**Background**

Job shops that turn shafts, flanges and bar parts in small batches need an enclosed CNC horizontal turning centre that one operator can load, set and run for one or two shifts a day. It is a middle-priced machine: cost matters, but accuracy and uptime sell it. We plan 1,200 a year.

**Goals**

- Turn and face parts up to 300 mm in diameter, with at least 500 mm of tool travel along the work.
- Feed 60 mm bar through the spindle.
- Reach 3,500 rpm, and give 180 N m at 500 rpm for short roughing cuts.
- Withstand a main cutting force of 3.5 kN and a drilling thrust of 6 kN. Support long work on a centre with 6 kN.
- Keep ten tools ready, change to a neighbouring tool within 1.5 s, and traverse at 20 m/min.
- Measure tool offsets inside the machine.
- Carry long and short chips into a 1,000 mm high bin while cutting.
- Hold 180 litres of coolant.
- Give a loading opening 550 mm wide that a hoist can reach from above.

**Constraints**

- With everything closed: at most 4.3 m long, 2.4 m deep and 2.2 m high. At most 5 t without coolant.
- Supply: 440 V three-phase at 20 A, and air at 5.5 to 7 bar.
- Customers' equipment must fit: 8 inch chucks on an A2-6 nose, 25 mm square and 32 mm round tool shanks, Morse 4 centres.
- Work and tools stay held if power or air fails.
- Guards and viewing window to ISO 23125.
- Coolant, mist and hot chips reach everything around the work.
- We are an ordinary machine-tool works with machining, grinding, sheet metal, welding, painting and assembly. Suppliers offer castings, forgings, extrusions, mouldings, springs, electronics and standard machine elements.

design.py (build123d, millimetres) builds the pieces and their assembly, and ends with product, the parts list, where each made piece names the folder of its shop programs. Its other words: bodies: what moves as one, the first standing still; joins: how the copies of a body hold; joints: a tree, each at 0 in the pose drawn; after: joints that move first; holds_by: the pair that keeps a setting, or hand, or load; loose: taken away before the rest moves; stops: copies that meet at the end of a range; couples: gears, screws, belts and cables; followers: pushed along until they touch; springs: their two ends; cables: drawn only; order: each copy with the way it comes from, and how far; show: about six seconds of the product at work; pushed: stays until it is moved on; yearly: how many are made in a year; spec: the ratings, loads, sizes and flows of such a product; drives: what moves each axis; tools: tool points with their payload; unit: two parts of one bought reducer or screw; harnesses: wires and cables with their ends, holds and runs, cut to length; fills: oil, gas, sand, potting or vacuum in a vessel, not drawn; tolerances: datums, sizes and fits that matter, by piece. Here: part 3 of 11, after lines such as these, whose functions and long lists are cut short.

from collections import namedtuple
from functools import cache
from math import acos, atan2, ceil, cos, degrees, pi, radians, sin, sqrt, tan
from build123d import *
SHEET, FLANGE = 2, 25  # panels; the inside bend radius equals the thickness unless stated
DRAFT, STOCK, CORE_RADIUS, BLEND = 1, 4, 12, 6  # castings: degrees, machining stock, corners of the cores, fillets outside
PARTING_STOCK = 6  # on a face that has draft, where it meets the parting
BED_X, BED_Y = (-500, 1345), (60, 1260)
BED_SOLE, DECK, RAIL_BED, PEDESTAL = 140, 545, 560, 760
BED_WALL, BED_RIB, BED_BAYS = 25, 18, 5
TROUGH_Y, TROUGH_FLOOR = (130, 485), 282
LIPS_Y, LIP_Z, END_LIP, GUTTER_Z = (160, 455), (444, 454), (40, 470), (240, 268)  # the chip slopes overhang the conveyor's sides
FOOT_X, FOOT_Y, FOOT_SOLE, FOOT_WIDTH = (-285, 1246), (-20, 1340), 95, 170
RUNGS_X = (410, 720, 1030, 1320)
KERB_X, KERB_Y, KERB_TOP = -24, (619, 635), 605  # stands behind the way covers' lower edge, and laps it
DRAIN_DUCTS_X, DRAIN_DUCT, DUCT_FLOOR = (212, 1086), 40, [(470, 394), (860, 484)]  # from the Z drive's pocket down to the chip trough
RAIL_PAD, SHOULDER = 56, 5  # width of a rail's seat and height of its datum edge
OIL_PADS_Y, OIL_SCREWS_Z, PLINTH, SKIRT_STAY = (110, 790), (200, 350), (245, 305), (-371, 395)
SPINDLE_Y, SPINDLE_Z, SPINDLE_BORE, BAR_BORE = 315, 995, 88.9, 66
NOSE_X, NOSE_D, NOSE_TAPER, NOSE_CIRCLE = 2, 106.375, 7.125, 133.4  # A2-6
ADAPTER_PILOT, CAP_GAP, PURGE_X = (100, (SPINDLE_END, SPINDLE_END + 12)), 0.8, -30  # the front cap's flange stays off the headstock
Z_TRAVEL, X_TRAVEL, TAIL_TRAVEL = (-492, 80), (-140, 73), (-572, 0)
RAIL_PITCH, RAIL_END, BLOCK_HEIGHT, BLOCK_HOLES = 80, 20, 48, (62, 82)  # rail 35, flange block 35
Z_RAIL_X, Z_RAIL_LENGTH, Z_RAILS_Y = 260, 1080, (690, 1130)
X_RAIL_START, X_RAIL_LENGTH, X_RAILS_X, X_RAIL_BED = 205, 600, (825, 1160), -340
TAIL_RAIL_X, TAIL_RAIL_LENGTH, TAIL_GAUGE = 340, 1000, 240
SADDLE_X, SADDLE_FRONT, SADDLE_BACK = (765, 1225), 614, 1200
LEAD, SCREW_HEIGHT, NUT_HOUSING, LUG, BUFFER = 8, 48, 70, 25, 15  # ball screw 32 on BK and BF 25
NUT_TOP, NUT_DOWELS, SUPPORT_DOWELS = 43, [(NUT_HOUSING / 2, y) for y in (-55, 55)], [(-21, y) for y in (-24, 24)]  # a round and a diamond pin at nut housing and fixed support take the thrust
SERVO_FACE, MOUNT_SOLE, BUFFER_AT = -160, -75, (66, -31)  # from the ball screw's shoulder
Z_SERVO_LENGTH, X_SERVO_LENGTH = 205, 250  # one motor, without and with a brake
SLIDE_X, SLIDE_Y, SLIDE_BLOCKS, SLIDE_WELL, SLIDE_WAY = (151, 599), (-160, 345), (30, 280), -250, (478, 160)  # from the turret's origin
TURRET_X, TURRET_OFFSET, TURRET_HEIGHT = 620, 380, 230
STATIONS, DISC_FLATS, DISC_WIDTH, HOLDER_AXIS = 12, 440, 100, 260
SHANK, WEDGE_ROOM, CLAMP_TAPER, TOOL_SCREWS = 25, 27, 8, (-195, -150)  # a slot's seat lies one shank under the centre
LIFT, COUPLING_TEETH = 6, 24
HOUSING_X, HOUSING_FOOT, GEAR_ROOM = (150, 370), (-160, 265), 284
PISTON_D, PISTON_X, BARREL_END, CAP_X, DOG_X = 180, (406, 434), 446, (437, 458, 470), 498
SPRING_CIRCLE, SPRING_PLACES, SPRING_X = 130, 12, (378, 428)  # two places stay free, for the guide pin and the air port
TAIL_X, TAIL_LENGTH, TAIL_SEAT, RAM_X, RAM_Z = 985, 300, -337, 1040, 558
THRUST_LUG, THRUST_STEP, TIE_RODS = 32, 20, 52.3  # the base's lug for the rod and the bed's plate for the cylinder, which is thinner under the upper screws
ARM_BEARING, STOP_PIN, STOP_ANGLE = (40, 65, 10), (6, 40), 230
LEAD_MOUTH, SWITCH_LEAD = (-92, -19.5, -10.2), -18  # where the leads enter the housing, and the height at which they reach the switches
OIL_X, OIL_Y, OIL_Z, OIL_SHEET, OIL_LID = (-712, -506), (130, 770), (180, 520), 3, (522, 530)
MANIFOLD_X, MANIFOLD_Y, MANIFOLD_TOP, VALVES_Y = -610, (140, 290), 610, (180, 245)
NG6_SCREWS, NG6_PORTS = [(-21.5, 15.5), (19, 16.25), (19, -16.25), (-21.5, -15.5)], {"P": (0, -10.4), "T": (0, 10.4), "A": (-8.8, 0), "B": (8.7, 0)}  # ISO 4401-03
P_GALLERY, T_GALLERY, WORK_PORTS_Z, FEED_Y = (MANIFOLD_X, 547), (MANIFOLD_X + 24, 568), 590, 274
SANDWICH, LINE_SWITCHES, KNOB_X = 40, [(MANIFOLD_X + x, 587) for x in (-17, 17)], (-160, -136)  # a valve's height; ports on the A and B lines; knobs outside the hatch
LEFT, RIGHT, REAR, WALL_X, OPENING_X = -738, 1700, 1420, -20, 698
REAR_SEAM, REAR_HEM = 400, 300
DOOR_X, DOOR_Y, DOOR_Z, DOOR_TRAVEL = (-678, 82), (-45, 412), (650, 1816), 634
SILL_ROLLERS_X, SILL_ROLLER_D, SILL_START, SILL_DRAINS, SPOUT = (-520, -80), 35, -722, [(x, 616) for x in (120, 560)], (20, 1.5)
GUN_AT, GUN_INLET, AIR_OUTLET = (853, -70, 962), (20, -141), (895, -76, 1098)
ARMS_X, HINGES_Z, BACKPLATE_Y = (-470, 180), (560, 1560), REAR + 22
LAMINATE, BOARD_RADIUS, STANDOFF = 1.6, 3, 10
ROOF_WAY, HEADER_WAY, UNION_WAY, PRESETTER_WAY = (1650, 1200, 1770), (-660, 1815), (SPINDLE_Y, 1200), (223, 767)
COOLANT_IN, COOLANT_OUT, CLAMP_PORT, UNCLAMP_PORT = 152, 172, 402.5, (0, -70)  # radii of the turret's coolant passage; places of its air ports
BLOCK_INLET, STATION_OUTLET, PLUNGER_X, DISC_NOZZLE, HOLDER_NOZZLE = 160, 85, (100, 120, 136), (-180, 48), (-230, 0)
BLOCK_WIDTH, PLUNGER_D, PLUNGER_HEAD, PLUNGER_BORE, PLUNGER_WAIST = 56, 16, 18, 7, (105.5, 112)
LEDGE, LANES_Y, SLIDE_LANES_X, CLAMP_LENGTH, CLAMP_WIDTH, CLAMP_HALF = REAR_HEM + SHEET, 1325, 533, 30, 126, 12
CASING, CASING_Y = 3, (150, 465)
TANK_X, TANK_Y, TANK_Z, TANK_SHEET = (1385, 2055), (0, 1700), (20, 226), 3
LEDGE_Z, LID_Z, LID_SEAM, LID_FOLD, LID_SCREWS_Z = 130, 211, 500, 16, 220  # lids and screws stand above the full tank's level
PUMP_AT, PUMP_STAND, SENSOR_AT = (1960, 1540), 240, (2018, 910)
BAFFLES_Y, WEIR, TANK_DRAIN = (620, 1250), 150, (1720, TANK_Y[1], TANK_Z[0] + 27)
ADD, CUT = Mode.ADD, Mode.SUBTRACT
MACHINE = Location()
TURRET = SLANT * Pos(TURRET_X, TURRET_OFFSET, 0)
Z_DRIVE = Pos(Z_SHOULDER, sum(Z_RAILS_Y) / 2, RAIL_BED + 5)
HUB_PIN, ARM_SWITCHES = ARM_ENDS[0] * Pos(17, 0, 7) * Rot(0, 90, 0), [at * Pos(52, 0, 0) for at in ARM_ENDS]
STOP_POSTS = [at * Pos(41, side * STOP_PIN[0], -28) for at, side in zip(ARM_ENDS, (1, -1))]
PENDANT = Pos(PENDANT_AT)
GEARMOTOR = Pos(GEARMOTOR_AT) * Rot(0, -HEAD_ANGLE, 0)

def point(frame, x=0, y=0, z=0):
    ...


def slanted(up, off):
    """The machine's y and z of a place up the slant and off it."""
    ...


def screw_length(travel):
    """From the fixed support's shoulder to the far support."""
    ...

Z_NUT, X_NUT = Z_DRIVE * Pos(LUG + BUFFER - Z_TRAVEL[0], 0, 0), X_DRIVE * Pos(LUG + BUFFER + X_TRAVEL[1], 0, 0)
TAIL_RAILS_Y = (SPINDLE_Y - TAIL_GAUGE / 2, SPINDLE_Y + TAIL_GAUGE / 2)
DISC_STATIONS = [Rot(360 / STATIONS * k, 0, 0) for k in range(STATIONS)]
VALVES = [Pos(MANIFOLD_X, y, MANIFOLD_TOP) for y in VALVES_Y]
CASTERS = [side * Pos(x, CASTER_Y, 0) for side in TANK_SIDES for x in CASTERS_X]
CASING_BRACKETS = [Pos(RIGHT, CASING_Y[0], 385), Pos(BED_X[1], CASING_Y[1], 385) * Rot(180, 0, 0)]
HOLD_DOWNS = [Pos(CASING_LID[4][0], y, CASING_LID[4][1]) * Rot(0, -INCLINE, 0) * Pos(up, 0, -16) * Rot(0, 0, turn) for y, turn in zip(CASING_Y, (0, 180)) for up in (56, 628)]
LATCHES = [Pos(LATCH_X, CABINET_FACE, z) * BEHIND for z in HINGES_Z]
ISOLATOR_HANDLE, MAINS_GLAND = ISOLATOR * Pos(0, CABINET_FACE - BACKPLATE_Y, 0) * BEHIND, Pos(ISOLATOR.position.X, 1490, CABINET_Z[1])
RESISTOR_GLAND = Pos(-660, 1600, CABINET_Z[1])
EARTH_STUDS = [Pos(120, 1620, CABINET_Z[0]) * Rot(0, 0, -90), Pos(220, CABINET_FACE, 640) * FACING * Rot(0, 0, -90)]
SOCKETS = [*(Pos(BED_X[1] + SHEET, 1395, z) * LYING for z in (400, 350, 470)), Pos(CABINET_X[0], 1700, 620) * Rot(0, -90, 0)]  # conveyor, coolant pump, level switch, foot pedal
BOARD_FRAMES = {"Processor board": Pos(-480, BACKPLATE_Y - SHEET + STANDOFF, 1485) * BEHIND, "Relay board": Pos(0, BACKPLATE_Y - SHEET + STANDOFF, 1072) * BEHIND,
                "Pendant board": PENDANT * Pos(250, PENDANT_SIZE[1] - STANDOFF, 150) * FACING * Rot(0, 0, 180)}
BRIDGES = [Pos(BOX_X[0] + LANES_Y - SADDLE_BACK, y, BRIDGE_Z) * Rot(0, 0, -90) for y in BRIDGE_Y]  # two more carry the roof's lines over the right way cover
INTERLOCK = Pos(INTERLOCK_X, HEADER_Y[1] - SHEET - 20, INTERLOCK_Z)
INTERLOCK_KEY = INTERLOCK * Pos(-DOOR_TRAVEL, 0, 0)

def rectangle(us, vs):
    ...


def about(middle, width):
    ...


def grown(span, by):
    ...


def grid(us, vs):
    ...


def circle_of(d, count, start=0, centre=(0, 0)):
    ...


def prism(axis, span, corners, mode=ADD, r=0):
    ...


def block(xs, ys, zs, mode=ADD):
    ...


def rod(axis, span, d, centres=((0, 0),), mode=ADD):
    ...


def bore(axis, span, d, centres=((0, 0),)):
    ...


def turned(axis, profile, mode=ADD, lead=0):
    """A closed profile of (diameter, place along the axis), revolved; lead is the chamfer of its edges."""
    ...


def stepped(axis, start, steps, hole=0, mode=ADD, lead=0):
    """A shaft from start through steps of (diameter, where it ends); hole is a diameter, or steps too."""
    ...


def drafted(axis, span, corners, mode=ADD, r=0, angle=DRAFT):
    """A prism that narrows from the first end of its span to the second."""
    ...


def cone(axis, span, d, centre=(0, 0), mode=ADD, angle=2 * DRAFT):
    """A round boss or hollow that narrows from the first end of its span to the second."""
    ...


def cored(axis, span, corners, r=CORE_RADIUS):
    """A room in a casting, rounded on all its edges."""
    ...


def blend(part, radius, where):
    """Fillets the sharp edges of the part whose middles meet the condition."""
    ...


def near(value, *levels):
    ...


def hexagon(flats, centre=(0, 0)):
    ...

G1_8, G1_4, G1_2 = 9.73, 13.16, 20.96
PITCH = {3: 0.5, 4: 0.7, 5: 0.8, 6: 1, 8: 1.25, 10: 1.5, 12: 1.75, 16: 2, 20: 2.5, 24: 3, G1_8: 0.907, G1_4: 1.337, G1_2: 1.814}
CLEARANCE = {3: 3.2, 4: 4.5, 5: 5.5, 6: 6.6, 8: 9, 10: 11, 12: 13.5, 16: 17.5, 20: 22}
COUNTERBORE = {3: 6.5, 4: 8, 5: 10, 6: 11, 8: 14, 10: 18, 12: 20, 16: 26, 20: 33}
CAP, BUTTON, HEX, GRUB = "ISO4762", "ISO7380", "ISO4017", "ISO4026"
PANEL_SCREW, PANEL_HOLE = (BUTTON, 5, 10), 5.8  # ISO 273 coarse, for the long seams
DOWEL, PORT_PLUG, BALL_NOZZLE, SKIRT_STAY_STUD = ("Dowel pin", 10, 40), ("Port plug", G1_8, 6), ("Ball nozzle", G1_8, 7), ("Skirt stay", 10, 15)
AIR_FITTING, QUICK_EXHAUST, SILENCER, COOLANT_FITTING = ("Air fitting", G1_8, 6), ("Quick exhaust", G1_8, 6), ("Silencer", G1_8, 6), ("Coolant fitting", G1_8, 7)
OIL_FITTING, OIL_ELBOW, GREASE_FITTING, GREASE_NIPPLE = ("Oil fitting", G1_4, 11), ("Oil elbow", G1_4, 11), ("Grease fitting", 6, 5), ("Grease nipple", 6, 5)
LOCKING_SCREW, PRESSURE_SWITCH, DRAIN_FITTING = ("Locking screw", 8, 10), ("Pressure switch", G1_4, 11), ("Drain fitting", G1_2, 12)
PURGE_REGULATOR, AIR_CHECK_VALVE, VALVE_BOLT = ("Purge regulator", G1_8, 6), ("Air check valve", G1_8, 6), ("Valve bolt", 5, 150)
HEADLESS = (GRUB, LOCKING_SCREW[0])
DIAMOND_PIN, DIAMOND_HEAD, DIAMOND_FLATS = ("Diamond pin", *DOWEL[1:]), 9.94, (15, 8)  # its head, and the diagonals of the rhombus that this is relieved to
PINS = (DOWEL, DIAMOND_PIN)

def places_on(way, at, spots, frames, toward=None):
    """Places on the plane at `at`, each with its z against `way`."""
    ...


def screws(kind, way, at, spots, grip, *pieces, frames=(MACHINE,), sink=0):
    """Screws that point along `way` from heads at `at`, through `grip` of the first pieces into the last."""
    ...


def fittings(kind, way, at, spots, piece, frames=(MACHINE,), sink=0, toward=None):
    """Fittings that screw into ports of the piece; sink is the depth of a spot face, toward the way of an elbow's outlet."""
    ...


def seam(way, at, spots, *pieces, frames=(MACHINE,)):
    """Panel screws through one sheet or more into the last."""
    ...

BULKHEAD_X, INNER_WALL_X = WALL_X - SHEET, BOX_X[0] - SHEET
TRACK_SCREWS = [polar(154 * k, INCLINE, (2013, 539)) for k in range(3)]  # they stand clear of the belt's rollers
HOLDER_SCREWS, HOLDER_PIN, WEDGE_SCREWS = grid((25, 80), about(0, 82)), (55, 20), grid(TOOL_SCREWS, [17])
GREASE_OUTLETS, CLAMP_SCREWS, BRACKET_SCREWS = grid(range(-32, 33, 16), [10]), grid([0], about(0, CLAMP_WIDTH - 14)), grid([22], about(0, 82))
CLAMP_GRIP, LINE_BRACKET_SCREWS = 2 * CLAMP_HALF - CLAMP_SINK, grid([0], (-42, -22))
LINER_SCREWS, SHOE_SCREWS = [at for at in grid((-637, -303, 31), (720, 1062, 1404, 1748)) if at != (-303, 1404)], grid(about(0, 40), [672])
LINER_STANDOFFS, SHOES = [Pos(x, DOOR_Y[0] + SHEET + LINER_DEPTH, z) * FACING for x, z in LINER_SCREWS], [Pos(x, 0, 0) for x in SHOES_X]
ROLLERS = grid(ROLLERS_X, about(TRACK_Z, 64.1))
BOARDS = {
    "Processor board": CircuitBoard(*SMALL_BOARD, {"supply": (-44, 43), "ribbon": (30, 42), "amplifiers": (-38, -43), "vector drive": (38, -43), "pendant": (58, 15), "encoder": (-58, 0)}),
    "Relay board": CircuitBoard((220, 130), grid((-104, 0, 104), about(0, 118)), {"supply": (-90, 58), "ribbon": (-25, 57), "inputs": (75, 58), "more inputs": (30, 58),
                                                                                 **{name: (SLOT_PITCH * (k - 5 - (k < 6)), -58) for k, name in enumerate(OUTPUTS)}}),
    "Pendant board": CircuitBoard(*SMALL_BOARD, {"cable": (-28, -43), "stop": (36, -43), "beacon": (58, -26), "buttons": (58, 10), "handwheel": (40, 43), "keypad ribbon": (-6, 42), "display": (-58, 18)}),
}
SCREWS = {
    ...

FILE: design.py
    "interlock": seam("-y", 20 + SHEET, grid((50, 110), [0]), "Header beam", "Door interlock", frames=[INTERLOCK]),
    "interlock key": screws(PANEL_SCREW, "+y", -80, grid((-65, -35), [-10]), 4, "Door hanger", "Interlock key", frames=[INTERLOCK_KEY]),
    "floor pan side": seam("+x", LEFT, grid((150, 670, 1190), [152]), "Left side panel", "Floor pan"),
    "floor pan back": seam("-y", BED_Y[1] + SHEET, grid((-700, -540), [REAR_HEM - 15]), "Left rear panel", "Floor pan"),
    # conveyor and tank
    "hood front": screws((HEX, 8, 16), "+y", CASING_Y[0], grid((2660, 2790), [1296]), CASING + SHEET, "Conveyor side", "Discharge hood", "Nut"),
    "hood rear": screws((HEX, 8, 16), "-y", CASING_Y[1], grid((2660, 2790), [1296]), CASING + SHEET, "Conveyor side", "Discharge hood", "Nut"),
    "track front": screws(PANEL_SCREW, "+y", CASING_Y[0], TRACK_SCREWS, CASING, "Conveyor side", "Return track"),
    "track rear": screws(PANEL_SCREW, "-y", CASING_Y[1], TRACK_SCREWS, CASING, "Conveyor side", "Return track"),
    "hold downs": screws(PANEL_SCREW, "+y", 0, grid(about(0, 40), [0]), CASING, "Conveyor side", "Hold down", frames=HOLD_DOWNS),
    "gearmotor": screws((CAP, 8, 25), "+y", -10, grid(about(0, 132), about(0, 122)), 13, "Conveyor gearmotor", "Drive plate", "Nut", frames=[GEARMOTOR]),
    "casing brackets": screws(PANEL_SCREW, "+y", -4, BRACKET_SCREWS, 4, "Conveyor bracket", "Conveyor side", frames=CASING_BRACKETS),
    "front bracket": screws((HEX, 8, 16), "-x", 4, [(-52, 0)], 4 + SHEET, "Conveyor bracket", "Skirt", "Nut", frames=CASING_BRACKETS[:1]),
    "rear bracket": screws((HEX, 8, 16), "-x", 4, [(-52, 0)], 4, "Conveyor bracket", "Bed", frames=CASING_BRACKETS[1:]),
    "casters": screws((BUTTON, 8, 16), "-z", LEDGE_Z, grid(about(0, 72), about(0, 64)), TANK_SHEET + 4, "Tank ledge", "Caster fork", "Nut", frames=CASTERS),
    "front lid right": screws(PANEL_SCREW, "-x", TANK_X[1] + TANK_SHEET, grid((40, LID_SEAM - 40), [LID_SCREWS_Z]), TANK_SHEET, "Tank end", "Tank screen"),
    "front lid left": screws(PANEL_SCREW, "+x", TANK_X[0] - TANK_SHEET, grid((40, LID_SEAM - 40), [LID_SCREWS_Z]), TANK_SHEET, "Tank end", "Tank screen"),
    "rear lid right": screws(PANEL_SCREW, "-x", TANK_X[1] + TANK_SHEET, grid((980, 1600), [LID_SCREWS_Z]), TANK_SHEET, "Tank end", "Tank lid"),
    "rear lid left": screws(PANEL_SCREW, "+x", TANK_X[0] - TANK_SHEET, grid((980, 1600), [LID_SCREWS_Z]), TANK_SHEET, "Tank end", "Tank lid"),
    "bridges": screws((HEX, 8, 16), "-y", SADDLE_BACK - LANES_Y + 4, LINE_BRACKET_SCREWS, 4 + SHEET, "Line bracket", "Inner wall", "Nut", frames=BRIDGES),
    "pump": screws((CAP, 8, 25), "-z", PUMP_STAND + 10, circle_of(160, 4, 45, PUMP_AT), 10 + TANK_SHEET, "Coolant pump", "Pump stand", "Nut"),
    "level sensor": screws(PANEL_SCREW, "-z", LID_Z + SHEET + 3, grid([SENSOR_AT[0]], about(SENSOR_AT[1], 130)), 3, "Level sensor", "Tank lid"),
    "tank drain": fittings(("Drain plug", G1_2, 9), "-y", 16, [(0, 0)], "Drain socket", [Pos(TANK_DRAIN)]),
    "pump coupling": fittings(("Hose coupling", G1_2, 12), "-y", PUMP_AT[1] + 100, [(PUMP_AT[0], PUMP_STAND + 36)], "Coolant pump"),
}
Drilling = namedtuple("Drilling", "at d depth kind")  # at: the mouth, with z outward; kind: drill, flat, ream or tap


def drillings(way, at, spots, d, depth, kind="drill", frames=(MACHINE,)):
    return [Drilling(place, d, depth, kind) for place in places_on(way, at, spots, frames)]


def passage(start, end, d, frames):
    """A slanted drilling."""
    way = Vector(start) - Vector(end)
    return [Drilling(frame * Plane(Vector(start) + way.normalized() * d, z_dir=way).location, d, way.length + d, "drill") for frame in frames]


def seats(frames, d):
    """Holes in sheet for parts that stand on its far face."""
    return drillings("+z", 0, [(0, 0)], d, SHEET, frames=frames)


def standoffs(*boards):
    return [BOARD_FRAMES[name] * Pos(*at, -STANDOFF) for name in boards for at in BOARDS[name].holes]


NOSE_HOLES, BUTTON_AT, GUIDE_PIN_AT = circle_of(NOSE_CIRCLE, 12)[1:], (NOSE_CIRCLE / 2, 0), (0, SPRING_CIRCLE / 2)
SPRINGS_AT, SEAL_SEAT = [at for at in circle_of(SPRING_CIRCLE, SPRING_PLACES) if not near(at[0], 0)], (11.5, 1.15)
DRILLINGS = {  # holes that take no screw, in each piece's own coordinates
    "Bed": drillings("+z", FOOT_SOLE, grid(FOOT_X, FOOT_Y), 24, BED_SOLE - FOOT_SOLE, "tap") + drillings("-x", RAM_X, [(SPINDLE_Y, RAM_Z)], 30, THRUST_LUG + 5),
    "Stop block": drillings("-x", 0, [(0, 0)], 6, 16, "tap"),
    "Saddle": drillings("+z", NUT_TOP, NUT_DOWELS, DOWEL[1], 21, "ream", [Z_NUT]),
    "Cross slide": (drillings("-z", -TURRET_HEIGHT, [(372, -140), (300, 320)], 12, 26, "tap") + drillings("-z", -TURRET_HEIGHT, [SLIDE_WAY], 36, 70)  # for two eye bolts; for the grease tubes
                    + drillings("+z", NUT_TOP, NUT_DOWELS, DOWEL[1], 21, "ream", [TURRET.inverse() * X_NUT])),
    "Spindle": drillings("-x", NOSE_X, NOSE_HOLES, 12, 23, "tap") + drillings("-x", NOSE_X, [BUTTON_AT], 19.05, 8, "flat"),
    "Spindle front cap": drillings("-z", 125, [(PURGE_X, 0)], 4, 45) + drillings("+z", -125, [(-9, 0)], 4, 40),  # air into the labyrinth, and its drain
    "Chuck plate": drillings("+x", NOSE_X, [BUTTON_AT], 19.5, 8, "flat"),
    "Turret disc": [
        *drillings("+y", -DISC_FLATS / 2, HOLDER_SCREWS, 10, 20.5, "tap", DISC_STATIONS),
        *drillings("+x", SHANK - 0.5, WEDGE_SCREWS, 8, 19.25, "tap", DISC_STATIONS),
        *drillings("+y", -DISC_FLATS / 2, [HOLDER_PIN], 10, 27, "ream", DISC_STATIONS),
        *drillings("+y", -DISC_FLATS / 2, [(STATION_OUTLET, 0)], G1_8, 9.7, "tap", DISC_STATIONS),
        *drillings("+y", -DISC_FLATS / 2, [(STATION_OUTLET, 0)], 8, DISC_FLATS / 2 - COOLANT_OUT + 5, frames=DISC_STATIONS),
        *drillings("-x", DISC_WIDTH, [(-COOLANT_OUT, 0)], 7, DISC_WIDTH - STATION_OUTLET, frames=DISC_STATIONS),
        *passage((DISC_WIDTH, -COOLANT_OUT, 0), (9, *DISC_NOZZLE), 5, DISC_STATIONS)],
    "Boring holder": (drillings("-y", -DISC_FLATS / 2, [(STATION_OUTLET, 0)], 7, 14) + drillings("-y", -DISC_FLATS / 2, [(STATION_OUTLET, 0)], 16.5, SEAL_SEAT[1], "flat")
                      + drillings("+x", 5, [HOLDER_NOZZLE], 6, STATION_OUTLET - 5) + drillings("-y", -DISC_FLATS / 2, [HOLDER_PIN], 10, 19, "ream")),
    "Turret housing": (drillings("-x", HOUSING_X[1], [(-COOLANT_IN, 0)], 7, HOUSING_X[1] - BLOCK_INLET) + drillings("+y", -162, [(BLOCK_INLET, 0)], 8, 17)
                       + drillings("-z", 168, [(332, 0)], 8, 32)),  # lets grease in, and the key to the gear's set screw
    "Coolant block": (drillings("+x", DISC_WIDTH + 1, [(-COOLANT_OUT, 0)], PLUNGER_D, PLUNGER_X[2] - DISC_WIDTH - 1, "flat") + drillings("+x", DISC_WIDTH + 1, [(-COOLANT_OUT, 0)], 7, BLOCK_INLET - DISC_WIDTH + 6)
                      + drillings("+x", DISC_WIDTH + 1, [(-COOLANT_OUT, 0)], PLUNGER_HEAD, PLUNGER_WAIST[1] - DISC_WIDTH - 1, "flat")
                      + drillings("-y", -162, [(BLOCK_INLET, 0)], 6, 10) + drillings("-y", -162, [(BLOCK_INLET, 0)], *SEAL_SEAT, "flat")),
    "Turret cylinder": (drillings("+x", HOUSING_X[1], [(-COOLANT_IN, 0)], 7, 15) + drillings("+x", HOUSING_X[1], [(-COOLANT_IN, 0)], *SEAL_SEAT, "flat") + drillings("+z", -107, [(CLAMP_PORT, 0)], 4.5, 20)
                        + drillings("-x", PISTON_X[0] - LIFT, SPRINGS_AT, 22, PISTON_X[0] - LIFT - SPRING_X[0], "flat") + drillings("-x", PISTON_X[0] - LIFT, [GUIDE_PIN_AT], 10, 22, "ream")),
    "Turret piston": drillings("+x", PISTON_X[0], SPRINGS_AT, 22, SPRING_X[1] - PISTON_X[0], "flat") + drillings("+x", PISTON_X[0], [GUIDE_PIN_AT], 10.5, 21),
    "Turret cylinder cap": drillings("-x", CAP_X[1], [UNCLAMP_PORT], 7, CAP_X[1] - CAP_X[0]),
    "Manifold": [
        *drillings("+y", MANIFOLD_Y[0], [P_GALLERY], 10, FEED_Y + 4 - MANIFOLD_Y[0]),
        *drillings("+y", MANIFOLD_Y[0], [T_GALLERY], 8.5, FEED_Y + 4 - MANIFOLD_Y[0]),
        *drillings("+y", MANIFOLD_Y[0], LINE_SWITCHES, 5, VALVES_Y[0] + 5 - MANIFOLD_Y[0]),
        *drillings("-y", MANIFOLD_Y[1], LINE_SWITCHES[:1], 5, MANIFOLD_Y[1] + 5 - VALVES_Y[1]),
        *drillings("+z", OIL_LID[1], [(T_GALLERY[0], FEED_Y)], 8, T_GALLERY[1] - OIL_LID[1]),
        *[hole for port, z in (("P", P_GALLERY[1]), ("T", T_GALLERY[1] - 7), ("A", WORK_PORTS_Z - 7), ("B", WORK_PORTS_Z - 7)) for hole in drillings("-z", 0, [NG6_PORTS[port]], 7, MANIFOLD_TOP - z, frames=VALVES)],
        *drillings("-x", 40, [(NG6_PORTS["T"][1], T_GALLERY[1] - MANIFOLD_TOP)], 8, 41, frames=VALVES),
        *[hole for way, at in (("+x", -40), ("-x", 40)) for hole in drillings(way, at, [(0, WORK_PORTS_Z - MANIFOLD_TOP)], 8, 32, frames=VALVES)],
        *drillings("-z", 0, [(11.5, -16.25)], 4, 5, frames=VALVES)],
    "Presetter plate": drillings("+x", WALL_X, [PRESETTER_WAY], 12, 18),
    "Presetter housing": (passage(LEAD_MOUTH, (-19, -19.5, -25), 8, [MACHINE]) + drillings("+y", -48, [(5, -60)], 22, 10, "flat") + drillings("-x", 42, [(-33, -22), *grid(about(0, 48), [-90])], 10, 14, "flat")
                          + drillings("-z", 28, [(0, 0)], STOP_PIN[0], 30, "ream", STOP_POSTS) + drillings("-z", 0, [(0, 0)], 6.6, 25, frames=ARM_SWITCHES)
                          + [hole for at in ARM_SWITCHES for hole in passage(LEAD_MOUTH, point(at, z=SWITCH_LEAD), 7, [MACHINE])]),
    "Presetter hub": drillings("-x", 30, [(0, 30)], 32.2, 8, "flat") + drillings("-x", 30, [(0, 30)], 8, 32) + drillings("-z", 13, [(0, 0)], STOP_PIN[0], 14, "ream", [HUB_PIN]),
    "Track post": drillings("-x", 0, [(442, 0)], 6, 16, "tap"),
    "Door liner": seats(LINER_STANDOFFS, 7.1),
    "Door hanger": drillings("+y", 440, ROLLERS, 10, 4, "tap"),
    "Door shoe": drillings("-y", DOOR_Y[0], SHOE_SCREWS, CLEARANCE[5], 14),
    "Sill": drillings("-y", 0, SILL_DRAINS, SPOUT[0], SHEET),
    "Chip apron": drillings("+y", SHEET, SILL_DRAINS, SPOUT[0] + 1, SHEET),
    "Roller block": drillings("+y", 0, [(0, 0)], 8, 12, "tap"),
    "Tailstock base": drillings("+x", 12 - THRUST_LUG, grid(about(0, 130), [TAIL_SEAT - 25]), 10, 14, "tap") + drillings("+y", -180, grid(about(TAIL_LENGTH / 2, 50), [TAIL_SEAT - 18]), 10, 12, "tap"),
    "Cover track": drillings("+y", -CASING_Y[0], BRACKET_SCREWS[1:], 6, 20, frames=[CASING_BRACKETS[0] * Pos(x - RIGHT, 0, 0) for x in (BED_X[1], RIGHT)]),  # clear the brackets' screws
    "Pendant case": seats([PENDANT.inverse() * at for at in standoffs("Pendant board")], 4.2),
    "Backplate": seats(standoffs("Processor board", "Relay board"), 4.2),
    "Cabinet": seats([SOCKETS[3] * Pos(0, 0, -SHEET)], 22.5),
    "Cabinet floor": seats(EARTH_STUDS[:1], 6),
    "Cabinet roof": seats([at * Pos(0, 0, -SHEET) for at in (MAINS_GLAND, RESISTOR_GLAND)], 21.5),
    "Cabinet door": seats(EARTH_STUDS[1:], 6) + seats([at * Pos(0, 0, -SHEET) for at in (*LATCHES, ISOLATOR_HANDLE)], 22.5),
    "Rear pan": seats([at * Pos(0, 0, -SHEET) for at in SOCKETS[:3]], 22.5),
    "Right front panel": drillings("+y", 0, [GUN_AT[::2]], 6.2, SHEET),
}


@cache
def screws_in(piece):
    """Each screw that meets the piece, placed in the piece's own coordinates."""
    copies, seen = [place.inverse() for _, place in PIECES[piece].copies], {}
    for group in SCREWS.values():
        if piece in group.pieces:
            for place in group.places:
                local = min((copy * place for copy in copies), key=lambda at: (at.position - PIECES[piece].heart).length)
                mouth = point(local, z=-group.grip if piece == group.pieces[-1] else 0)
                seen.setdefault(tuple(round(v, 1) + 0 for v in mouth), (group, local))
    return list(seen.values())


def tap_depth(group):
    standard, d, length = group.kind
    return length + (1 if standard in HEADLESS or group.kind in PINS else 3) * PITCH[d] + 1


def holes_in(piece):
    """Tapped holes where the piece takes a screw, clearance holes and counterbores where one passes, and its drillings."""
    holes = []
    for group, at in screws_in(piece):
        standard, d, _ = group.kind
        spans = []
        if group.kind in PINS:
            spans = [(d, 0.5 - group.grip, -tap_depth(group), "ream") if piece == group.pieces[-1] else (d, group.sink, -group.grip, "ream")]
        elif piece == group.pieces[-1]:
            spans = [(d, group.sink if standard in HEADLESS else 0.5 - group.grip, -tap_depth(group), "tap")]
            spans += [(26 if group.kind == SKIRT_STAY_STUD else 16, group.sink, 0, "flat")] * (group.sink > 0 and not standard.startswith(("ISO", *HEADLESS)))
        if piece in group.pieces[:-1] and group.kind not in PINS:
            spans += [(PANEL_HOLE if group.kind == PANEL_SCREW else CLEARANCE[d], 0.5, -group.grip, "drill")] + [(COUNTERBORE[d], group.sink, 0, "flat")] * (group.sink > 0)
        holes += [Drilling(at * Pos(0, 0, top), size, top - bottom, kind) for size, top, bottom, kind in spans]
    spare = [hole for hole in DRILLINGS.get(piece, []) if not any(hole.d == other.d and (hole.at.position - other.at.position).length < 1 for other in holes)]
    return holes + spare


def screw_holes(piece):
    by_size = {}
    for hole in holes_in(piece):
        by_size.setdefault(hole.d, []).append(hole.at * Solid.make_cylinder(hole.d / 2, hole.depth, Plane.XY.offset(-hole.depth)))
    for tools in by_size.values():
        add(tools, mode=CUT, clean=False)


def make_screw(standard, d, length):
    key = {3: 2.5, 4: 3, 5: 4, 6: 5, 8: 6, 10: 8, 12: 10, 16: 14, 20: 17}[d]
    shank = [(0, -length), (d - 1.2, -length), (d, 0.6 - length), (d, 0)]
    with BuildPart() as part:
        if standard == CAP:
            head = {4: 7, 5: 8.5, 6: 10, 8: 13, 10: 16, 12: 18, 16: 24, 20: 30}[d]
            turned("z", shank + [(head, 0), (head, 0.9 * d), (head - 0.2 * d, d), (0, d)])
            prism("z", (0.45 * d, d), hexagon(key), CUT)
        elif standard == BUTTON:
            head, high = {3: 5.7, 4: 7.6, 5: 9.5, 6: 10.5, 8: 14}[d], 0.55 * d
            turned("z", shank + [(head, 0), (head, 0.25 * high), (0.5 * head, high), (0, high)])
            prism("z", (0.4 * high, high), hexagon(0.6 * d), CUT)
        elif standard == HEX:
            turned("z", shank + [(0, 0)])
            prism("z", (0, {8: 5.3, 12: 7.5}[d]), hexagon({8: 13, 12: 18}[d]))
        else:
            turned("z", shank + [(0, 0)])
            prism("z", (-0.39 * length, 0), hexagon(d / 2), CUT)
    return part.part


def make_dowel_pin():
    with BuildPart() as part:
        stepped("z", 0, [(DOWEL[1], DOWEL[2])], lead=1)
    return part.part


def make_diamond_pin():
    """Its head bears along x, as the thrust does, and is relieved toward the round pin beside it."""
    (_, d, length), (along, across) = DIAMOND_PIN, DIAMOND_FLATS
    with BuildPart() as part:
        stepped("z", 0, [(d, length / 2), (DIAMOND_HEAD, length)], lead=1)
        for side in (-1, 1):
            prism("z", (length / 2, length), [(-along / 2, 0), (0, side * across / 2), (along / 2, 0), (0, side * d)], CUT)
    return part.part


def o_ring(hole, cord):
    with BuildPart() as part:
        Torus((hole + cord) / 2, cord / 2)
    return part.part


Spring = namedtuple("Spring", "outer wire active_coils free_length fitted_length")
PLUNGER_SPRING, CLAMP_SPRING = Spring(14, 1.4, 4, 22, PLUNGER_X[2] - PLUNGER_X[1]), Spring(21, 3.8, 8, 59.5, SPRING_X[1] - SPRING_X[0])


def coil_spring(spring):
    with BuildPart() as part:
        stepped("z", 0, [(spring.outer, spring.fitted_length)], spring.outer - 2 * spring.wire)
    return part.part


def stud_fitting(kind, flats, high, steps, passage=0):
    """A threaded stud under a hexagon, and round steps above it."""
    _, d, length = kind
    stepped("z", -length, [(d, 0), (flats - 0.5, high), *steps], lead=0.4)
    prism("z", (min(high / 2, 4), high), hexagon(flats))
    if passage:
        bore("z", (-length, steps[-1][1]), passage)


def make_air_fitting():
    """G1/8 male, push-in 8."""
    with BuildPart() as part:
        stud_fitting(AIR_FITTING, 14, 11, [(13, 18), (10, 19), (13, 21)], 6)
    return part.part


def make_purge_regulator():
    """G1/8 male, push-in 8; set to 1 bar ahead of an orifice of 0.8, it passes 10 l/min."""
    with BuildPart() as part:
        stud_fitting(PURGE_REGULATOR, 14, 8, [(15, 40), (13, 50)], 0.8)
    return part.part


def make_air_check_valve():
    """G1/8 male, push-in 8; keeps the turret clamped when the supply fails."""
    with BuildPart() as part:
        stud_fitting(AIR_CHECK_VALVE, 14, 18, [(13, 28)], 6)
    return part.part


def make_quick_exhaust():
    """G1/8 male at the cylinder, push-in 8 opposite, and a silencer at the side."""
    with BuildPart() as part:
        stud_fitting(QUICK_EXHAUST, 14, 12, [(24, 36), (13, 46)], 6)
        rod("x", (8, 34), 13, [(0, 24)])
    return part.part


def make_silencer():
    with BuildPart() as part:
        stud_fitting(SILENCER, 13, 5, [(11, 18)])
    return part.part


def make_coolant_fitting():
    """G1/8 male, tightened by the hexagon in its bore."""
    with BuildPart() as part:
        stepped("z", -COOLANT_FITTING[2], [(G1_8, 0), (14, 6), (11, 9), (15, 34)], 6, lead=0.4)
        prism("z", (24, 34), hexagon(6.1), CUT)
    return part.part


def make_ball_nozzle():
    with BuildPart() as part:
        stepped("z", -BALL_NOZZLE[2], [(G1_8, 0), (12, 4)], lead=0.4)
        with Locations((0, 0, 6)):
            Sphere(5)
        bore("z", (-BALL_NOZZLE[2], 12), 4)
    return part.part


def make_port_plug():
    with BuildPart() as part:
        stepped("z", -PORT_PLUG[2], [(G1_8, 0)], lead=0.4)
        prism("z", (-4, 0), hexagon(5), CUT)
    return part.part


def make_oil_fitting():
    """G1/4 male with the hose's ferrule."""
    with BuildPart() as part:
        stud_fitting(OIL_FITTING, 19, 10, [(12, 14), (17, 38)], 7)
    return part.part


def make_drain_fitting():
    """G1/2 male with a tail for hose 16; the union's leak oil runs through it by its own weight."""
    with BuildPart() as part:
        stud_fitting(DRAIN_FITTING, 24, 8, [(22, 32)], 15)
    return part.part


def make_oil_elbow():
    """Banjo G1/4 with the hose's ferrule along x."""
    with BuildPart() as part:
        stepped("z", -OIL_ELBOW[2], [(G1_4, 0), (22, 20)], lead=0.4)
        prism("z", (20, 26), hexagon(17))
        rod("x", (0, 16), 12, [(0, 10)])
        rod("x", (16, 38), 17, [(0, 10)])
        bore("z", (-OIL_ELBOW[2], 14), 7.5)
        bore("x", (0, 38), 7, [(0, 10)])
    return part.part


def make_grease_fitting():
    """M6 male, for tube 4."""
    with BuildPart() as part:
        stud_fitting(GREASE_FITTING, 8, 9, [(7, 12)], 2.5)
    return part.part


def make_grease_nipple():
    with BuildPart() as part:
        stud_fitting(GREASE_NIPPLE, 7, 4, [(4.5, 7), (6.5, 10)], 2)
    return part.part

# ---------------------------------------------------------------- bed
def drive_seats(travel):
    """Floor and outline of the milled seats for a ball screw's supports, stops and servo mount."""
    length = screw_length(travel)
    return [(-SCREW_HEIGHT, rectangle((-75, LUG + 10), (-62, 84))), (-SCREW_HEIGHT, rectangle((length - LUG - 10, length + 40), (-62, 84))), (MOUNT_SOLE, rectangle((SERVO_FACE - 65, -76), about(0, 160)))]


def drive_trough(travel):
    """The cast room for a ball screw and its servo."""
    with BuildPart() as room:
        drafted("z", (20, STOCK - SCREW_HEIGHT), rectangle((-426, screw_length(travel) + 56), about(0, 192)), r=20)
        fillet(room.faces().sort_by(Axis.Z)[0].edges(), STOCK)
        drafted("z", (STOCK - SCREW_HEIGHT, STOCK + MOUNT_SOLE), rectangle((-418, -66), about(0, 178)), r=14)
        fillet(room.faces().sort_by(Axis.Z)[0].edges(), STOCK)
    return room.part


def drive_seat_cuts(travel):
    with BuildPart() as cuts:
        for floor, corners in drive_seats(travel):
            prism("z", (floor, 0), corners, r=12)
    return cuts.part


def rail_seat(middle, level, datum):
    """The section that is milled off a rail's pad; a datum rail lies against a shoulder."""
    left, right = about(middle, RAIL_PAD + 24)
    floor = [(left, level), (middle + 17, level), (middle + 17, level + SHOULDER), (right, level + SHOULDER)] if datum else [(left, level), (right, level)]
    return floor + [(right, level + 20), (left, level + 20)]


LUG_HOLE = (-12, 200)
OUTRIGGERS = [(Pos(x, y) * Rot(0, 0, turn), hand * side) for x, hand in zip(FOOT_X, (-1, 1)) for y, turn, side in zip(FOOT_Y, (0, 180), (1, -1))]
DRILLINGS["Bed"] += [hole for at, hand in OUTRIGGERS for hole in drillings("-x" if hand > 0 else "+x", hand * FOOT_WIDTH / 2, [LUG_HOLE], 20, 35, frames=[at])]  # for slings and lashings
BED_FACES = [  # the side that is machined, and the box that comes off
    ("+z", ((BED_X[0], 0), (40, 620), (PEDESTAL, PEDESTAL + 20))),
    ("+z", ((KERB_X - 10, BED_X[1] + 20), grown(KERB_Y, 8), (KERB_TOP, KERB_TOP + 20))),
    ("+x", ((BED_X[1], BED_X[1] + 20), (40, 1280), (TROUGH_FLOOR + 18, RAIL_BED + 20))),
    ("+x", ((BED_X[1], BED_X[1] + 20), (40, 1280), (BED_SOLE - 10, GUTTER_Z[1] + 2))),  # leaves the trough's floor standing over the gutter
    ("-x", ((BED_X[0] - 20, BED_X[0]), grown(OIL_PADS_Y, 50), (BED_SOLE - 10, DECK))),
    ("+y", ((BED_X[0], BED_X[1] + 20), (BED_Y[1], BED_Y[1] + 20), (PLINTH[0], PLINTH[1] + 10))),
    *[("+y", ((x - 30, x + 85), (BED_Y[1], BED_Y[1] + 20), (BED_SOLE - 10, PLINTH[1]))) for x in ARMS_X],
    *[("-z", (about(x, 200), about(y, 240), (FOOT_SOLE - 20, FOOT_SOLE))) for x, y in grid(FOOT_X, FOOT_Y)],
]
BED_FLANKS = [  # milled from above: the bulkhead's seat, both faces of the cylinder's plate, and the seats of the rail guards
    ((BULKHEAD_X, 30), (30, KERB_Y[0] - 3), (DECK + 20, PEDESTAL + 20)),
    *[(xs, about(SPINDLE_Y, 150), (RAM_Z - 44, RAM_Z + 60)) for xs in ((RAM_X, RAM_X + 40), (RAM_X - THRUST_LUG - 40, RAM_X - THRUST_LUG))],
    ((RAM_X - THRUST_STEP - 40, RAM_X - THRUST_STEP), about(SPINDLE_Y, 150), (RAM_Z + 17, RAM_Z + 60)),
    *[((TAIL_RAIL_X - 30, BED_X[1] + 30), (y - 64, y - RAIL_PAD / 2), (RAIL_BED - 32, RAIL_BED + 20)) for y in TAIL_RAILS_Y],
]
BED_SEATS = [((start - 30, BED_X[1] + 20), rail_seat(y, RAIL_BED, y == rails[0])) for start, rails in ((Z_RAIL_X, Z_RAILS_Y), (TAIL_RAIL_X, TAIL_RAILS_Y)) for y in rails]


def outrigger(hand):
    """A foot of the bed about its levelling screw, with a rib on one side and a lashing lug on the other."""
    edge, top = FOOT_WIDTH / 2, 234
    rib, lug = sorted((-hand * (edge - 11), -hand * (edge - 39))), sorted((hand * (edge - 30), hand * (edge - 2)))
    with BuildPart() as foot:
        drafted("z", (BED_SOLE, FOOT_SOLE - 3), [(-edge, -60, 25), (edge, -60, 25), (edge, 104), (-edge, 104)])
        fillet(foot.faces().sort_by(Axis.Z)[0].edges().sort_by(Axis.Y)[:-1], 18)
        drafted("z", (BED_SOLE, top), rectangle(rib, (-50, 100)))
        prism("x", grown(rib, 2), [(-52, BED_SOLE + 2), (15, top), (-52, top)], CUT)
        drafted("z", (BED_SOLE, top), rectangle(lug, (-42, 100)))
        fillet(foot.edges().filter_by(Axis.X).group_by(Axis.Z)[-1].sort_by(Axis.Y)[0], 30)
    return foot.part


def bed_ladder():
    """Carries the tailstock's rails and cylinder over the chip trough."""
    with BuildPart() as ladder:
        for y in TAIL_RAILS_Y:
            drafted("z", (465, RAIL_BED + STOCK + SHOULDER * (y == TAIL_RAILS_Y[0])), rectangle((TAIL_RAIL_X - 10, BED_X[1] + STOCK), about(y, RAIL_PAD + 10)), r=8)
        for x in RUNGS_X:
            prism("y", (BED_Y[0] + 14, 600), [(x - 22, 452, 5), (x + 22, 452, 5), (x + 22, 500, 8), (x, 520, 8), (x - 22, 500, 8)])
        drafted("z", (490, RAM_Z + 42), rectangle((RAM_X - THRUST_LUG - 5, RAM_X + 5), about(SPINDLE_Y, 112)), r=8)
    return ladder.part


def bed_lips():
    """Lead chips and coolant over the conveyor's rim; the one at the closed end holds the conveyor's tail down."""
    (front, back), (under, edge), (reach, top) = LIPS_Y, LIP_Z, END_LIP
    with BuildPart() as lips:
        for y, root, high in ((front, 76, 503), (back, 502, 478)):
            prism("x", (BULKHEAD_X, BED_X[1] + STOCK), [(root, under), (y, under, 3), (y, edge, 3), (root, high)])
        prism("y", (100, 500), [(BULKHEAD_X, under), (reach, under, 4), (reach, top, 6), (BULKHEAD_X, top)])
    return lips.part


def bed_kerb():
    """Keeps splash off the deck, the Z rails and their drive."""
    drafted("z", (DECK - 10, KERB_TOP + STOCK), rectangle((KERB_X, BED_X[1] - 1), KERB_Y), r=4)


def drain_ducts():
    """Two gutters under the deck, from the servo's pit and the far support's seat; their mouths lie under the trough's rear lip."""
    (mouth, low), (well, high), roof = *DUCT_FLOOR, DECK - BED_WALL - 8
    for x in DRAIN_DUCTS_X:
        prism("x", about(x, DRAIN_DUCT + 2 * BED_RIB), [(495, low - 13), (well + BED_RIB, high - 14), (well + BED_RIB, high), (800, high), (800, roof + 13), (632, roof + 13), (495, 452)])
        prism("x", about(x, DRAIN_DUCT), [*DUCT_FLOOR, (well, DECK - 10), (well - 36, DECK - 10), (well - 36, roof), (632, roof), (505, 440), (mouth, 436)], CUT, BLEND)


@cache
def bed_body():
    """The bed's outside as it leaves the sand, parted at the sole."""
    left, right, front, back = BED_X[0] + 6, BED_X[1] + 12, BED_Y[0], BED_Y[1] - 6
    with BuildPart() as body:
        drafted("z", (BED_SOLE, PEDESTAL + STOCK), rectangle((left, right), (front, back)), r=30)
        lean = (PEDESTAL + 20 - DECK) * tan(radians(DRAFT))
        prism("y", (0, back), [(BULKHEAD_X + 3 + lean, DECK), (right, DECK), (right, PEDESTAL + 20), (BULKHEAD_X + 3, PEDESTAL + 20)], CUT)
        prism("x", (BED_X[0], 0), [(598 + lean, DECK, 15), (back, DECK), (back, PEDESTAL + 20), (598, PEDESTAL + 20)], CUT)
        for y in Z_RAILS_Y:
            drafted("z", (DECK, RAIL_BED + STOCK + SHOULDER * (y == Z_RAILS_Y[0])), rectangle((Z_RAIL_X - 8, BED_X[1] - 2), about(y, RAIL_PAD)), r=8, angle=3)
        blend(body, BLEND, lambda p: near(p.Z, DECK) and 0 < p.X < BED_X[1] and min(abs(p.Y - y) for y in Z_RAILS_Y) < RAIL_PAD)
        drafted("z", (BED_SOLE, PLINTH[1]), rectangle((left + 10, right - 12), (back - 40, BED_Y[1] + 6)), r=10)
        for y in OIL_PADS_Y:
            drafted("z", (BED_SOLE, OIL_SCREWS_Z[1] + 22), rectangle((BED_X[0] - PARTING_STOCK, left + 40), about(y, 56)), r=10)
        bed_kerb()
        add(Z_DRIVE * drive_trough(Z_TRAVEL), mode=CUT)
        add([at * outrigger(hand) for at, hand in OUTRIGGERS])
    return body.part


@cache
def bed_casting():
    front, back = BED_Y[0], BED_Y[1] - 10
    bay = (BED_X[1] - BED_WALL - BULKHEAD_X + BED_RIB) / BED_BAYS
    half = (BED_X[0] + BULKHEAD_X) / 2
    under_deck, below = DECK - BED_WALL, BED_SOLE - 30
    with BuildPart() as casting:
        add(bed_body())
        cored("x", (BULKHEAD_X + 8, BED_X[1] + 60), [(front - 30, 600), (front - 30, 550), (TROUGH_Y[0], 450), (TROUGH_Y[0] - 40, 410), (TROUGH_Y[0] - 40, TROUGH_FLOOR), (TROUGH_Y[1], TROUGH_FLOOR), (TROUGH_Y[1], 470), (634, 550), (660, 600)], BLEND)
        add([bed_lips(), bed_ladder()])
        bed_kerb()
        # cored bays, open below, with windows in the ribs
        for k in range(BED_BAYS):
            span = (BULKHEAD_X + k * bay, BULKHEAD_X + (k + 1) * bay - BED_RIB)
            cored("x", span, rectangle((front + BED_WALL + 2, TROUGH_Y[1]), (below, TROUGH_FLOOR - 20)))
            cored("x", span, [(505, below), (back - BED_WALL, below), (back - BED_WALL, under_deck), (1028, under_deck), (1028, 468), (792, 468), (792, under_deck), (632, under_deck), (505, 452)])
        for span in ((BED_X[0] + BED_WALL + 14, half - BED_RIB / 2), (half + BED_RIB / 2, BULKHEAD_X - BED_WALL)):
            cored("x", span, rectangle((front + BED_WALL + 8, 600 - BED_WALL), (below, PEDESTAL - 44)))
            cored("x", span, rectangle((600, back - BED_WALL), (below, under_deck)))
        bore("x", (half - 60, BED_X[1] - 100), 160, grid((720, 1060), [310]))
        drain_ducts()
    return casting.part


def make_bed():
    with BuildPart() as part:
        add(bed_casting())
        for _, box in BED_FACES:
            block(*box, CUT)
        for xs, ys, zs in BED_FLANKS:
            prism("z", zs, rectangle(xs, ys), CUT, 16)
        for span, section in BED_SEATS:
            prism("x", span, section, CUT)
        add(Z_DRIVE * drive_seat_cuts(Z_TRAVEL), mode=CUT)
        screw_holes("Bed")
    return part.part


PAD_HEIGHT, PAD_SOCKET = 60, (24.5, 48)
DRILLINGS["Levelling pad"] = drillings("-z", PAD_HEIGHT, [(0, 0)], PAD_SOCKET[0], PAD_HEIGHT - PAD_SOCKET[1], "flat")


def levelling_pad_casting():
    with BuildPart(mode=Mode.PRIVATE) as rib:
        drafted("z", (10, 58), rectangle((20, 67), about(0, 13)), angle=2)
        prism("y", about(0, 20), [(68, 17), (68, PAD_HEIGHT), (26, PAD_HEIGHT)], CUT)
    with BuildPart() as casting:
        turned("z", [(0, 28), (26, 28, 5), (42, 0), (146, 0), (144, 14, 4), (64, 20, 6), (58, PAD_HEIGHT), (0, PAD_HEIGHT)])
        with PolarLocations(0, 6):
            add(rib.part)
    return casting.part


def make_levelling_pad():
    with BuildPart() as part:
        add(levelling_pad_casting())
        screw_holes("Levelling pad")
    return part.part


SCREW_HEXAGON = (17, (180, 196))


def make_levelling_screw():
    flats, span = SCREW_HEXAGON
    with BuildPart() as part:
        stepped("z", PAD_SOCKET[1], [(24, span[0])], lead=2)
        prism("z", span, hexagon(flats))
    return part.part


STAY_LENGTH, STAY_FLATS = BED_Y[0] + 8 - SHEET, (17, 12)


def make_skirt_stay():
    with BuildPart() as part:
        stepped("z", -SKIRT_STAY_STUD[2], [(10, -3), (7.8, 0), (20, STAY_LENGTH)], lead=1)
        for side in (-1, 1):
            block((STAY_FLATS[0] / 2 * side, 12 * side), about(0, 20), (STAY_LENGTH - STAY_FLATS[1], STAY_LENGTH), CUT)
        screw_holes("Skirt stay")
    return part.part


def hexagon_nut(d, flats, height):
    with BuildPart() as part:
        prism("z", (0, height), hexagon(flats))
        bore("z", (0, height), d)
    return part.part


def make_levelling_nut():
    return hexagon_nut(24, 36, 21.5)


def make_nut():
    return hexagon_nut(8, 13, 6.8)


def make_jack_nut():
    return hexagon_nut(12, 18, 10.8)


def make_motor_nut():
    with BuildPart() as part:
        add(hexagon_nut(10, 16, 8.4))
        stepped("z", 8.4, [(15, 11.4)], 10)
    return part.part


def make_switch_nut():
    return hexagon_nut(12, 18, 6)


def make_small_back_nut():
    return hexagon_nut(13.16, 17, 5)


def make_large_back_nut():
    return hexagon_nut(20.96, 27, 6)


# ---------------------------------------------------------------- guides and feed drives
def rail_section(play=0):
    half = [(17 + play, 0), (17 + play, 9), (11 + play, 14), (11 + play, 17 - play), (17 + play, 22 - play), (17 + play, 26 + play), (14 + play, 29 + play)]
    return half + [(-y, z) for y, z in half[::-1]]


def guide_rail(name, length):
    with BuildPart() as part:
        prism("x", (0, length), rail_section())
        screw_holes(name)
    return part.part


def make_z_rail():
    return guide_rail("Z rail", Z_RAIL_LENGTH)


def make_x_rail():
    return guide_rail("X rail", X_RAIL_LENGTH)


def strip_section():
    half = [(14, 29), (14, 27), (13.2, 27), (13.2, 27.3), (13.7, 27.3), (13.7, 28.7)]
    return half + [(-y, z) for y, z in half[::-1]]


def make_tailstock_rail():
    with BuildPart() as part:
        add(guide_rail("Tailstock rail", TAIL_RAIL_LENGTH))
        prism("x", (0, TAIL_RAIL_LENGTH), strip_section(), CUT)
    return part.part


def make_rail_strip():
    """Clips over the screws of a rail that lies open to the chips."""
    with BuildPart() as part:
        prism("x", (0, TAIL_RAIL_LENGTH), strip_section())
    return part.part


def make_guide_block():
    with BuildPart() as part:
        block(about(0, 110), about(0, 68), (7.5, BLOCK_HEIGHT - 2))
        block(about(0, 80), about(0, 100), (BLOCK_HEIGHT - 18, BLOCK_HEIGHT))
        prism("x", about(0, 110), rail_section(0.04), CUT)
        screw_holes("Guide block")
    return part.part


def ball_screw(travel):
    """Screw end 25 at the servo, a plain journal at the far end."""
    with BuildPart() as part:
        stepped("x", -95, [(20, -65), (25, 0), (32, screw_length(travel)), (24.96, screw_length(travel) + 26)])
    return part.part


def make_z_ball_screw():
    return ball_screw(Z_TRAVEL)


def make_x_ball_screw():
    return ball_screw(X_TRAVEL)


def ball_nut(name):
    """Ball nut 32."""
    with BuildPart() as part:
        stepped("x", 2, [(49.96, NUT_HOUSING), (80, NUT_HOUSING + 12)], 32.1)
        for side in (-1, 1):
            block((0, 90), about(0, 80), (31 * side, 41 * side), CUT)
        screw_holes(name)
    return part.part


def make_z_ball_nut():
    return ball_nut("Z ball nut")


def make_x_ball_nut():
    return ball_nut("X ball nut")


NUT_SECTION, NUT_BORE = [(-78, -42, 3), (78, -42, 3), (78, NUT_TOP), (-78, NUT_TOP)], 50


def make_nut_housing():
    """Nut housing 32."""
    with BuildPart() as part:
        prism("x", (0, NUT_HOUSING), NUT_SECTION)
        bore("x", (0, NUT_HOUSING), NUT_BORE)
        chamfer(part.edges().filter_by(GeomType.CIRCLE).group_by(SortBy.RADIUS)[-1], 1)
        screw_holes("Nut housing")
    return part.part


def make_stop_block():
    """About the seat of its buffer."""
    with BuildPart() as part:
        block((-55, 0), about(0, 22), (-SCREW_HEIGHT - BUFFER_AT[1], 11))
        screw_holes("Stop block")
    return part.part


def support_section():
    return [(-53, -SCREW_HEIGHT), (53, -SCREW_HEIGHT), (53, 22), (32, 22), (32, 32), (-32, 32), (-32, 22), (-53, 22)]


def make_fixed_support():
    """Two 60 degree thrust bearings 25 x 62 in a pinned block, with the screw holes and height of BK 25."""
    with BuildPart() as part:
        block((-42, 0), about(0, 106), (-SCREW_HEIGHT, 39))
        stepped("x", -42, [(42, -36), (34.06, -6), (42, 0)], mode=CUT)
        screw_holes("Fixed support")
    return part.part


def make_support_race():
    """The inner rings, spacers and locknut of the fixed support."""
    with BuildPart() as part:
        stepped("x", -62, [(40, -36.03), (34, -5.97), (40, 0)], 25)
    return part.part


def make_far_support():
    with BuildPart() as part:
        prism("x", (0, 30), support_section())
        stepped("x", 0, [(44, 7), (25, 22), (44, 30)], mode=CUT)
        screw_holes("Far support")
    return part.part


def make_shaft_coupling():
    with BuildPart() as part:
        stepped("x", -135, [(55, -110), (48, -92), (55, -67)])
        stepped("x", -135, [(22, -100), (20, -67)], mode=CUT)
        for hub in ((-135, -104), (-96, -67)):
            block(hub, (0, 30), about(0, 2), CUT)
        screw_holes("Shaft coupling")
    return part.part


MOUNT_X, MOUNT_Y, MOUNT_Z = (SERVO_FACE - 3, SERVO_FACE + 20, -84), about(0, 140), (MOUNT_SOLE - STOCK, -51, 68)  # as cast
MOUNT_PILOT, MOUNT_WINDOW = (110, SERVO_FACE + 7), 76


def servo_mount_casting():
    """Parted at the servo's face."""
    (face, back, toe), (sole, foot, top) = MOUNT_X, MOUNT_Z
    with BuildPart() as casting:
        drafted("x", (face, toe), rectangle(MOUNT_Y, (sole, top)), r=5)
        prism("y", MOUNT_Y, [(back, top), (back, foot, BLEND), (toe, foot - 1), (toe, top)], CUT)
        cone("x", (back, face), MOUNT_WINDOW, mode=CUT)
    return casting.part


def make_servo_mount():
    """Servo 130 input."""
    d, floor = MOUNT_PILOT
    with BuildPart() as part:
        add(servo_mount_casting())
        block((SERVO_FACE, 0), MOUNT_Y, (MOUNT_SOLE, MOUNT_Z[2]), Mode.INTERSECT)
        bore("x", (SERVO_FACE, floor), d)
        cone("x", (SERVO_FACE, SERVO_FACE + 1), d + 1, mode=CUT, angle=45)
        screw_holes("Servo mount")
    return part.part


def servo_case(name, length):
    """Servo 130."""
    back = SERVO_FACE - length
    with BuildPart() as part:
        prism("x", (SERVO_FACE - 12, SERVO_FACE), rectangle(about(0, 130), about(0, 130)), r=8)
        prism("x", (back + 35, SERVO_FACE - 12), circle_of(138, 8, 22.5), r=6)
        rod("x", (back, back + 35), 100)
        rod("x", (SERVO_FACE, SERVO_FACE + 6), 109.96)
        rod("y", (40, 84), 26, [(back + 18, 0), (back + 70, 0)])
        stepped("x", SERVO_FACE - 100, [(60.1, SERVO_FACE - 20), (22.1, SERVO_FACE + 6)], mode=CUT)
        screw_holes(name)
    return part.part


def make_z_servo_case():
    return servo_case("Z servo case", Z_SERVO_LENGTH)


def make_x_servo_case():
    return servo_case("X servo case", X_SERVO_LENGTH)


def servo_shaft():
    with BuildPart() as part:
        stepped("x", SERVO_FACE - 99.95, [(60, SERVO_FACE - 20.05), (22, SERVO_FACE + 55)])
    return part.part


def make_z_servo_shaft():
    return servo_shaft()


def make_x_servo_shaft():
    return servo_shaft()


def make_buffer():
    with BuildPart() as part:
        stepped("z", -12, [(6, 0), (20, BUFFER)])
    return part.part


SADDLE_SOLE, SADDLE_TOP, SADDLE_MIDDLE = RAIL_BED + BLOCK_HEIGHT, X_RAIL_BED - 5, sum(SADDLE_X) / 2
SADDLE_CAST_Y, SADDLE_CAST_SOLE = grown((SADDLE_FRONT, SADDLE_BACK), PARTING_STOCK), SADDLE_SOLE - SHOULDER - PARTING_STOCK
SADDLE_SECTION = [*grid(SADDLE_CAST_Y, [SADDLE_CAST_SOLE]), (SADDLE_CAST_Y[1], 1222), slanted(830, SADDLE_TOP), slanted(104, SADDLE_TOP), (SADDLE_CAST_Y[0], 780)]
